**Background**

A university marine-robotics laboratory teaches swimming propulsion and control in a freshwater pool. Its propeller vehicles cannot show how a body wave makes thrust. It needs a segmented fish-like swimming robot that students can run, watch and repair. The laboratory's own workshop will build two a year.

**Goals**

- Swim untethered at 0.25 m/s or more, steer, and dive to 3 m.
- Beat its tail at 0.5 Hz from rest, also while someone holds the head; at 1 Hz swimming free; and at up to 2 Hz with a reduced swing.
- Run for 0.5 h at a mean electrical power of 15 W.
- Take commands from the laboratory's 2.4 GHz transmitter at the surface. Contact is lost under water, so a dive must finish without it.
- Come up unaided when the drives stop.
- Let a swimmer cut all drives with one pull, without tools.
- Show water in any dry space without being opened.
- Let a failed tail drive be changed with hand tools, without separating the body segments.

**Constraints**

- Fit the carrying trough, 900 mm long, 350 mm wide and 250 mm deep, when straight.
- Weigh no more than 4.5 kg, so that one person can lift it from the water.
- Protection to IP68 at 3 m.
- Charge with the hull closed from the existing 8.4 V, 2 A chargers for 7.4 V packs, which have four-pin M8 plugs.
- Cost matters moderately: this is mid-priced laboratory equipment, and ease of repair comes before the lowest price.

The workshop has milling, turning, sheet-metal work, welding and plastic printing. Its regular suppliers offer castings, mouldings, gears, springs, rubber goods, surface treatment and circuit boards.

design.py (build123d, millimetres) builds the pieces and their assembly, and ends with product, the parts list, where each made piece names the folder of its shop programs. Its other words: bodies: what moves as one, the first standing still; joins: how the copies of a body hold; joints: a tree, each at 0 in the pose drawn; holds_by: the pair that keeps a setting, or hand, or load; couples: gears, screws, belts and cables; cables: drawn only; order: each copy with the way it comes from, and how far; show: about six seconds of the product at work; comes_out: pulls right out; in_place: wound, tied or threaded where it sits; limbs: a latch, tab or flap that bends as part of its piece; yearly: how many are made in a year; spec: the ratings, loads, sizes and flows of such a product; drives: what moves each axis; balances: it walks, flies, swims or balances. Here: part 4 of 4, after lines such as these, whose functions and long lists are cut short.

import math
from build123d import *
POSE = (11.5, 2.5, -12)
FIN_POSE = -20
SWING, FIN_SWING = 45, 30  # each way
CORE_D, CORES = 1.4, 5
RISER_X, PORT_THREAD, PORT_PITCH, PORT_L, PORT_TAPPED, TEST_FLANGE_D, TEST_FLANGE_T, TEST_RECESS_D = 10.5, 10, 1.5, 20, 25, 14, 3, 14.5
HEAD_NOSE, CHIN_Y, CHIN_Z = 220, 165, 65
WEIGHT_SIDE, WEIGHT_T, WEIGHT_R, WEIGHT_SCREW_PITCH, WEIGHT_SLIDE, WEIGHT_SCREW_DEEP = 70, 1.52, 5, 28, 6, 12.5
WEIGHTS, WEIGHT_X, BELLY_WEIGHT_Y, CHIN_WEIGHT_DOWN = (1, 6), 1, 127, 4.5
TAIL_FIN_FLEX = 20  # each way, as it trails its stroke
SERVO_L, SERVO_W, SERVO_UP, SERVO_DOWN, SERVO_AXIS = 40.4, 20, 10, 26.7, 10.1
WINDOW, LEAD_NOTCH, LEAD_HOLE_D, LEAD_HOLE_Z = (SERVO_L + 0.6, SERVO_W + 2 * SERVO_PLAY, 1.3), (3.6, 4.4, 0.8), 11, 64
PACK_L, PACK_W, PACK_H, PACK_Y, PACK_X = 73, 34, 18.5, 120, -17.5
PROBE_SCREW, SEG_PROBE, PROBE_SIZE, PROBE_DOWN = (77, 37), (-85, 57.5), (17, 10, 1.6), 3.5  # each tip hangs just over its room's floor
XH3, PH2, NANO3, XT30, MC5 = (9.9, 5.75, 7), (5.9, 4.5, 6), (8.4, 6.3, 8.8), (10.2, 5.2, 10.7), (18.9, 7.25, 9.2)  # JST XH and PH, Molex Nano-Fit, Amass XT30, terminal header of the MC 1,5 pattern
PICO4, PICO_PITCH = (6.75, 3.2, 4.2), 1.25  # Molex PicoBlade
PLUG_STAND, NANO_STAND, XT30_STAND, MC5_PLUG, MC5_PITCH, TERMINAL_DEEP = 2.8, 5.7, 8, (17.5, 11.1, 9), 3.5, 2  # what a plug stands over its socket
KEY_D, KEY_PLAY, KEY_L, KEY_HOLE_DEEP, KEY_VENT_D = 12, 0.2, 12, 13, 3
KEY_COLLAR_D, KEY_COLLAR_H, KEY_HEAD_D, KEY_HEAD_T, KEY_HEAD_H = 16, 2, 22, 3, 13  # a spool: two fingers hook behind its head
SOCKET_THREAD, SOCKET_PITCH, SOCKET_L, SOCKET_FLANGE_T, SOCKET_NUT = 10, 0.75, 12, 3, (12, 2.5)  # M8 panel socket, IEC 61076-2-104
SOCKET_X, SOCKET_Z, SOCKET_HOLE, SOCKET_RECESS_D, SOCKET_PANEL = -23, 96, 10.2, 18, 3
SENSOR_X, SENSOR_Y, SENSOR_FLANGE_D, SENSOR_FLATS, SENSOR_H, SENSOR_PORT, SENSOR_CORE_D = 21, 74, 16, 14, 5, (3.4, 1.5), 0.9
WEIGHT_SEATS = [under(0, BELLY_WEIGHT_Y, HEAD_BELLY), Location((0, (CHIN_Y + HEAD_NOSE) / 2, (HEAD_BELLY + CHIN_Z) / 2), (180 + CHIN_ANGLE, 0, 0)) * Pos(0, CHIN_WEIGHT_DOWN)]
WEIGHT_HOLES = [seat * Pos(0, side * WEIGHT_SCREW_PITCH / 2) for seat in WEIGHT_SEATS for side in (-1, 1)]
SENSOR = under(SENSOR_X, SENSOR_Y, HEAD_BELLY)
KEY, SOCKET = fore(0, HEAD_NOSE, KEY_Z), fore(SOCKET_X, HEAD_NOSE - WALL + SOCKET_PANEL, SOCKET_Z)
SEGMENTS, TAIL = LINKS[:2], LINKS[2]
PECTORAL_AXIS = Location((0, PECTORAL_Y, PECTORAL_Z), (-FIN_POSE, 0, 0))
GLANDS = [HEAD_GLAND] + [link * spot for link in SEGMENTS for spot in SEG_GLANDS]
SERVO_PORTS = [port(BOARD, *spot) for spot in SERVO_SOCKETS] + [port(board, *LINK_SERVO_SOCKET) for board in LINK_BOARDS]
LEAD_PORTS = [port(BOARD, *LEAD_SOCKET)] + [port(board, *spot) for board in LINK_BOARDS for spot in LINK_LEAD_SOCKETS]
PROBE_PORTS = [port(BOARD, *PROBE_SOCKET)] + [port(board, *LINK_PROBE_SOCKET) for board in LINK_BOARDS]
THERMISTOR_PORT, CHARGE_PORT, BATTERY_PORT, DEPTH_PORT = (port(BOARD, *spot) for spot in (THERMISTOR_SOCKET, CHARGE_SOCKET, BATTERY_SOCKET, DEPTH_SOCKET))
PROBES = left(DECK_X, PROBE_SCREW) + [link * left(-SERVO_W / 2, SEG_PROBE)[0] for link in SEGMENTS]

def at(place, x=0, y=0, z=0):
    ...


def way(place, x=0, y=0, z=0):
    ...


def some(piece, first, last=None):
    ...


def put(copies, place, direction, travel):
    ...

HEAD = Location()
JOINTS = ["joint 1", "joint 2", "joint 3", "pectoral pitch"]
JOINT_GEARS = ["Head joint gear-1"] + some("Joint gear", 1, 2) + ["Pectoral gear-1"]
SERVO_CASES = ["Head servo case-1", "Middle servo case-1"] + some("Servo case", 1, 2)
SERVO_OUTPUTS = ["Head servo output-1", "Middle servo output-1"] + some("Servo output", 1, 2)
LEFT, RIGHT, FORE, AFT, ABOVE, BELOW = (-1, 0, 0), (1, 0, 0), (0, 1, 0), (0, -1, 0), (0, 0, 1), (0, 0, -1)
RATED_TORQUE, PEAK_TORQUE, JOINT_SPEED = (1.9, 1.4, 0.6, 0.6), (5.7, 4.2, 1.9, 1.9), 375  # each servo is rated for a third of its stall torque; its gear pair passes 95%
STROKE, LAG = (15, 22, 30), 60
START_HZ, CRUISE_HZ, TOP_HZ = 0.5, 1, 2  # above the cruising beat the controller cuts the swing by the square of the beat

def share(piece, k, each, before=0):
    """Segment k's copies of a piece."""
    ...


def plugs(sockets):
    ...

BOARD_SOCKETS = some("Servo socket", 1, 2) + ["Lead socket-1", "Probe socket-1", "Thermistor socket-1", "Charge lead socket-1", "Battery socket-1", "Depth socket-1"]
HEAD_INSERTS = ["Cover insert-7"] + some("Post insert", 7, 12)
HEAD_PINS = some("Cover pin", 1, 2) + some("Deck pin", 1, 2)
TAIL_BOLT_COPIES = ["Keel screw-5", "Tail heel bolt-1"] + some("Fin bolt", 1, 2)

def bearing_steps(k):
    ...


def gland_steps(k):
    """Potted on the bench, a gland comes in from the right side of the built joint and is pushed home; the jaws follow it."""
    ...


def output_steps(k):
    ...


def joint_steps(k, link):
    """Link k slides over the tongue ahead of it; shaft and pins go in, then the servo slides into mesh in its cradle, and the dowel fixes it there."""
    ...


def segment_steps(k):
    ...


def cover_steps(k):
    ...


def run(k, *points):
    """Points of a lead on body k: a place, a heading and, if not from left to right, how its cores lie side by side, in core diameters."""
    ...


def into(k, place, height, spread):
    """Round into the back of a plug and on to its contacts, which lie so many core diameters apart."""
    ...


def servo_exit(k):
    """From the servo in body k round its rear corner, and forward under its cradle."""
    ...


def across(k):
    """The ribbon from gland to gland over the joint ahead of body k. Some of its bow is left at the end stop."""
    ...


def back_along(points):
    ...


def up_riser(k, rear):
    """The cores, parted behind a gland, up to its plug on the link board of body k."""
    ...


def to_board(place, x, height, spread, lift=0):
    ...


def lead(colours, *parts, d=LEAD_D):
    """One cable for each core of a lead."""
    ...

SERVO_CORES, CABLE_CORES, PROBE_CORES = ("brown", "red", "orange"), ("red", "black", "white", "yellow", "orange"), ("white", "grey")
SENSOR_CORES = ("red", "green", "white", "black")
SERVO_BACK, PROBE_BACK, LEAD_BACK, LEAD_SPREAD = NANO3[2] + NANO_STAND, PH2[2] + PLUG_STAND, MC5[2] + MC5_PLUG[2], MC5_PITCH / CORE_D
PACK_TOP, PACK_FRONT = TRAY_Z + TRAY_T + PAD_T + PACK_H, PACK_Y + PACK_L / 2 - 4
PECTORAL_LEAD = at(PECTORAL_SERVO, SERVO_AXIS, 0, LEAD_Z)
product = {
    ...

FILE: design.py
    # Pack rail: 7.4 V (8.4 V charged) from the 2200 mAh pack, by a plug for 30 A peak, a 20 A fuse and a MOSFET that the switch key's reed turns on; pulling the key cuts the drives.
    # Logic rails: 5 V, 0.2 A from the board's regulator for the controller; 3.3 V, 20 mA from a second regulator for the radio and the sensors.
    # Depth sensor: 3.3 V and I2C, by a four-core lead and a keyed plug. The attitude sensor on the main board shares that bus, behind a level shifter.
    # The radio reaches the fish only afloat, and sends a dive as depth, course and time. The controller holds depth and pitch by the pectoral fins and the course by the joints.
    # When the time is up, or on a leak, a low pack, too great a depth or a silent sensor, it stops the drives; the fish floats up and reports.
    # Servos 1 to 4, each with its own driver, potentiometer and cut-out: pack rail and a pulse output, by a three-core lead, an 8 A plug and a fuse of its own (8, 6, 6 and 4 A).
    # Stalled on a charged pack they draw 6.8, 5.1, 3.4 and 3.4 A, and all four 18.7 A. Servos 1 and 4 plug into the main board, 2 and 3 into their segment's link board.
    # Tail rail: pack rail through a 10 A fuse and 11 A plugs, 8.5 A at most. One extra-flexible polyurethane ribbon, 5 x 0.5 mm2, crosses joint 1 and one joint 2: plus, ground, leak and two pulses.
    # Leak probes: the head's on one analogue input, the two in the segments on a second.
    # Charging socket: 8.4 V, 2 A, by a keyed plug and a 3 A fuse on the board to the pack, ahead of the switch; its third pin takes the pack's thermistor to the charger.
    "cables": [
        *lead(CABLE_CORES, back_along(up_riser(1, False)), across(1)[1:], run(0, ((0, 61, 31), (-1, 0.4, 0.4), ABOVE), ((-25, 64, 42), (-1, 0.5, 0.8), (0.6, 0, 0.8))), to_board(LEAD_PORTS[0], -30, LEAD_BACK, LEAD_SPREAD, 4), d=CORE_D),
        *lead(CABLE_CORES, back_along(up_riser(2, False)), across(2)[1:-1], up_riser(1, True), d=CORE_D),
        *lead(SENSOR_CORES, run(0, (at(SENSOR, z=-PORT_L), ABOVE, FORE), ((12, 68, 40), (-1, -0.3, 0.4), FORE), ((-6, 69, 47), (-1, 0.4, 0.3), FORE), ((-18, 90, 58), (0, 1, 0.7)),
                                ((-20, 120, 100), (0, 0.6, 1)), ((-19, 138, 112), FORE)), into(0, DEPTH_PORT, PICO4[2] + PLUG_STAND, PICO_PITCH / SENSOR_CORE_D), d=SENSOR_CORE_D),
        *lead(SERVO_CORES, servo_exit(0), run(0, ((-20, 50, 53), (-0.3, 1, 0), ABOVE)), to_board(SERVO_PORTS[0], -25, SERVO_BACK, 2)),
        *[core for k in (1, 2) for core in lead(
            SERVO_CORES, servo_exit(k), run(k, ((-12.6, -68, 53.5), (0, 1, 0.1), ABOVE), ((-12.6, -59.4, 64), ABOVE, AFT), ((-12.6, -59.4, 74), ABOVE, AFT), ((-12, -46, 86), ABOVE, AFT)),
            into(k, SERVO_PORTS[k + 1], SERVO_BACK, 2))],
        *lead(SERVO_CORES, run(0, (PECTORAL_LEAD, BELOW, FORE), ((14, 114, LEAD_HOLE_Z), LEFT, FORE), ((-4, 114, LEAD_HOLE_Z), LEFT, FORE), ((-26, 133, 64), FORE, (1, 0, 0))), into(0, SERVO_PORTS[1], SERVO_BACK, 2)),
        *lead(("red", "black"), run(0, ((PACK_X, PACK_Y - PACK_L / 2 + 4, PACK_TOP), (0, 1, 1), RIGHT), ((-26, 110, 54), (-0.3, 1, 0), ABOVE), ((-32.5, 130, 52), FORE, ABOVE),
                                    ((-34, 148, 59), (0.3, 0.5, 1), (1, -1, 0.5))), into(0, BATTERY_PORT, XT30[2] + XT30_STAND, -2.1), d=2.4),
        *lead(PROBE_CORES, run(0, ((PACK_X + 6, PACK_FRONT, PACK_TOP), ABOVE, AFT), ((-19, 169, 60), ABOVE, AFT)), into(0, THERMISTOR_PORT, PROBE_BACK, 2), d=1),
        *lead(PROBE_CORES, run(0, (at(PROBES[0], -4.5, 0, PROBE_SIZE[2]), LEFT, FORE), ((-25, 73, 38), (-1, 0, 0.5), FORE)), to_board(PROBE_PORTS[0], -33, PROBE_BACK, 2, -4), d=1),
        *[core for k in (1, 2) for core in lead(
            PROBE_CORES, run(k, ((-SERVO_W / 2 - PROBE_SIZE[2], SEG_PROBE[0], SEG_PROBE[1] - 2), (-1, 0, 1), AFT), ((-14.3, -84, 63), ABOVE, AFT), ((-14.3, -81, 77), (0, 0.5, 1), AFT), ((-12, -62, 91), (0.2, 1, 0.3), (0, 0, 1))),
            into(k, PROBE_PORTS[k], PROBE_BACK, 2), d=1)],
        *lead(("red", "black", "white"), run(0, (at(SOCKET, z=-SOCKET_L - 3), AFT), ((SOCKET_X, 180, 90), (0, -1, -0.8)), ((SOCKET_X, 165, 75), (0, -0.3, -1), AFT)), into(0, CHARGE_PORT, XH3[2] + PLUG_STAND, 1.6), d=1.6),
        # The key's lanyard: tied round its waist and to a screw under the chin
        {"d": 1.5, "finish": "white cord", "through": [
            ["key", at(KEY, 0, KEY_D / 2, KEY_HEAD_H / 2), list(BELOW)], ["head", [0, HEAD_NOSE + 14, 40], list(BELOW)], ["head", at(WEIGHT_HOLES[2], z=WEIGHTS[1] * WEIGHT_T + 2.2), way(WEIGHT_HOLES[2], z=-1)]]},
    ],
    "order": [
        {"put": ["Head body-1"]}, {"put": some("Head foam", 1, 2), "in_place": "poured"},
        put(HEAD_INSERTS + HEAD_PINS, HEAD, LEFT, 65),
        *bearing_steps(0),
        put(["Shaft seal-4"], HEAD, LEFT, 85), put(["Shaft bush-1"], HEAD, RIGHT, 10),
        put(["Plug ring-4"], HEAD, BELOW, 10), put(["Depth sensor-1"], HEAD, BELOW, 25),
        put(["Socket ring-1", "Plug ring-3"], HEAD, FORE, 10), put(["Charging socket-1", "Relief valve-1"], HEAD, FORE, 25),
        {"put": ["Socket nut-1"], "path": [[0, -15, 0], [-30, 0, 0]]}, put(["Socket cap-1"], HEAD, FORE, 15),
        put([JOINT_GEARS[0]], HEAD, BELOW, 90),
        {"group": "lid", "steps": [{"put": ["Well lid-1"]}, put(["Pivot bush-1"], HEAD, BELOW, 12), put(["Lid ring-1"], HEAD, ABOVE, 20)]},
        put(["@lid"], HEAD, BELOW, 40), put(some("Lid screw", 1, 2), HEAD, BELOW, 40),
        *segment_steps(0), *segment_steps(1),
        {"group": "tail", "steps": [{"put": ["Tail block-1"]}, {"put": ["Tail foam-1"], "in_place": "poured"}]},
        *joint_steps(2, "@tail"),
        put(["Tail fin-1"], TAIL, AFT, 20),
        put(some("Dark washer", 5, 8), TAIL, LEFT, 20), put(TAIL_BOLT_COPIES, TAIL, LEFT, 50),
        put(some("Dark washer", 9, 11), TAIL, RIGHT, 20), put(some("Small nut", 1, 3), TAIL, RIGHT, 20),
        *[step for k in range(len(GLANDS)) for step in gland_steps(k)],
        *cover_steps(1), *cover_steps(0),
        {"group": "board", "steps": [{"put": ["Main board-1"]}, put(BOARD_SOCKETS, HEAD, LEFT, 15)]},
        {"group": "deck", "steps": [
            {"put": ["Deck-1"]}, put(some("Standoff", 1, 4) + ["Leak probe-1", "Grommet-1"], HEAD, LEFT, 15), put(["Small screw-3"], HEAD, LEFT, 15),
            put([SERVO_CASES[3], SERVO_OUTPUTS[3]], HEAD, LEFT, 40), put(share("Ear screw", 3, 4), HEAD, LEFT, 30), *output_steps(3),
            put(["@board"], HEAD, LEFT, 30), put(some("Board screw", 1, 4), HEAD, LEFT, 30),
            put(["Battery tray-1"], HEAD, RIGHT, 50), put(some("Small screw", 1, 2), HEAD, RIGHT, 15),
            put(["Battery pad-1"], HEAD, LEFT, 40), put(["Battery-1"], HEAD, LEFT, 40), {"put": some("Battery strap", 1, 2), "in_place": "wound"}]},
        put(["@deck"], HEAD, LEFT, 80), put(some("Deck screw", 1, 3), HEAD, LEFT, 60),
        {"group": "cross shaft", "steps": [{"put": ["Pectoral shaft-1"]}, put([JOINT_GEARS[3]], HEAD, LEFT, 60), put(["Spring pin-1"], PECTORAL_AXIS, FORE, 25),
                                           put(["Long keeper-1"], HEAD, RIGHT, 70), put(["Short keeper-1"], HEAD, LEFT, 45)]},
        put(["@cross shaft"], HEAD, LEFT, 110),
        put(plugs(BOARD_SOCKETS), HEAD, LEFT, 45),
        put(["Top plate-1"], HEAD, ABOVE, 10), put(some("Plate screw", 1, 2), HEAD, ABOVE, 15), put(["Dorsal fin-1"], HEAD, ABOVE, 20),
        put(["Head cord-1"], HEAD, LEFT, 25),
        {"group": "cover", "steps": [{"put": ["Head cover-1"]}, put(["Seal housing-1"], HEAD, RIGHT, 15), put(["Shaft seal-5"], HEAD, RIGHT, 15), put(["Shaft bush-2"], HEAD, LEFT, 10)]},
        put(["@cover"], HEAD, LEFT, 40),
        put(some("Cup washer", 1, 9) + ["Cup washer-22"], HEAD, LEFT, 20), put(some("Head bolt", 1, 8) + ["Cheek bolt-1", "Cover screw-7"], HEAD, LEFT, 105),
        put(some("Nut washer", 1, 9), HEAD, RIGHT, 20), put(some("Cover nut", 1, 9), HEAD, RIGHT, 20),
        put(["Thrust washer-1"], HEAD, RIGHT, 20), put(["Fin holder-1"], HEAD, RIGHT, 20), put(["Fin holder-2"], HEAD, LEFT, 20), put(some("Set screw", 1, 2), PECTORAL_AXIS, BELOW, 10),
        *[put(copies, PECTORAL_AXIS, ABOVE, 15) for copies in (some("Fin rays", 1, 2), some("Pectoral fin", 1, 2), some("Small washer", 1, 4), some("Fin screw", 1, 4))],
        *[put([copy], WEIGHT_SEATS[k >= WEIGHTS[0]], ABOVE, 20) for k, copy in enumerate(some("Trim weight", 1, sum(WEIGHTS)))],
        *[put(some(screws, 1, 2), seat, ABOVE, 25) for screws, seat in zip(("Belly screw", "Chin screw"), WEIGHT_SEATS)],
        {"group": "key", "steps": [{"put": ["Switch key-1"]}, put(["Key magnet-1"], HEAD, FORE, 25), put(["Spring pin-2"], HEAD, ABOVE, 16), put(["Key ring-1"], HEAD, AFT, 8)]},
        put(["@key"], HEAD, FORE, 15),
    ],
    "show": [
        *[{"move": {**{name: round(swing * math.sin(math.radians(45 * step - LAG * k)) - pose) for k, (name, swing, pose) in enumerate(zip(JOINTS[:3] + ["tail fin"], (*STROKE, TAIL_FIN_FLEX), POSE + (0,)))},
                    JOINTS[3]: round(FIN_SWING * 0.8 * math.sin(math.radians(22.5 * step)) - FIN_POSE)}, "seconds": 1 / (8 * START_HZ), "steady": True} for step in range(1, 17)],
        {"move": {JOINTS[k]: swing - POSE[k] for k, swing in enumerate((25, 35, 40))}, "seconds": 1},
        {"move": {name: 0 for name in JOINTS + ["tail fin"]}, "seconds": 1},
    ],
    "spec": {
        "grams": 3500,
        "volts": 7.4, "watts": 15, "run_hours": 0.5, "ip": 68,
        "loads": [{"joint": name, "newton_metres": torque} for name, torque in zip(JOINTS[:3], PEAK_TORQUE)],
        "gaits": [{"beat_hz": hz, "swing_deg": [round(swing / max(1, hz / CRUISE_HZ) ** 2, 1) for swing in STROKE], "lag_deg": LAG, "when": when}
                  for hz, when in ((START_HZ, "from rest, also with the head held"), (CRUISE_HZ, "swimming free"), (TOP_HZ, "swimming free"))],
    },
}
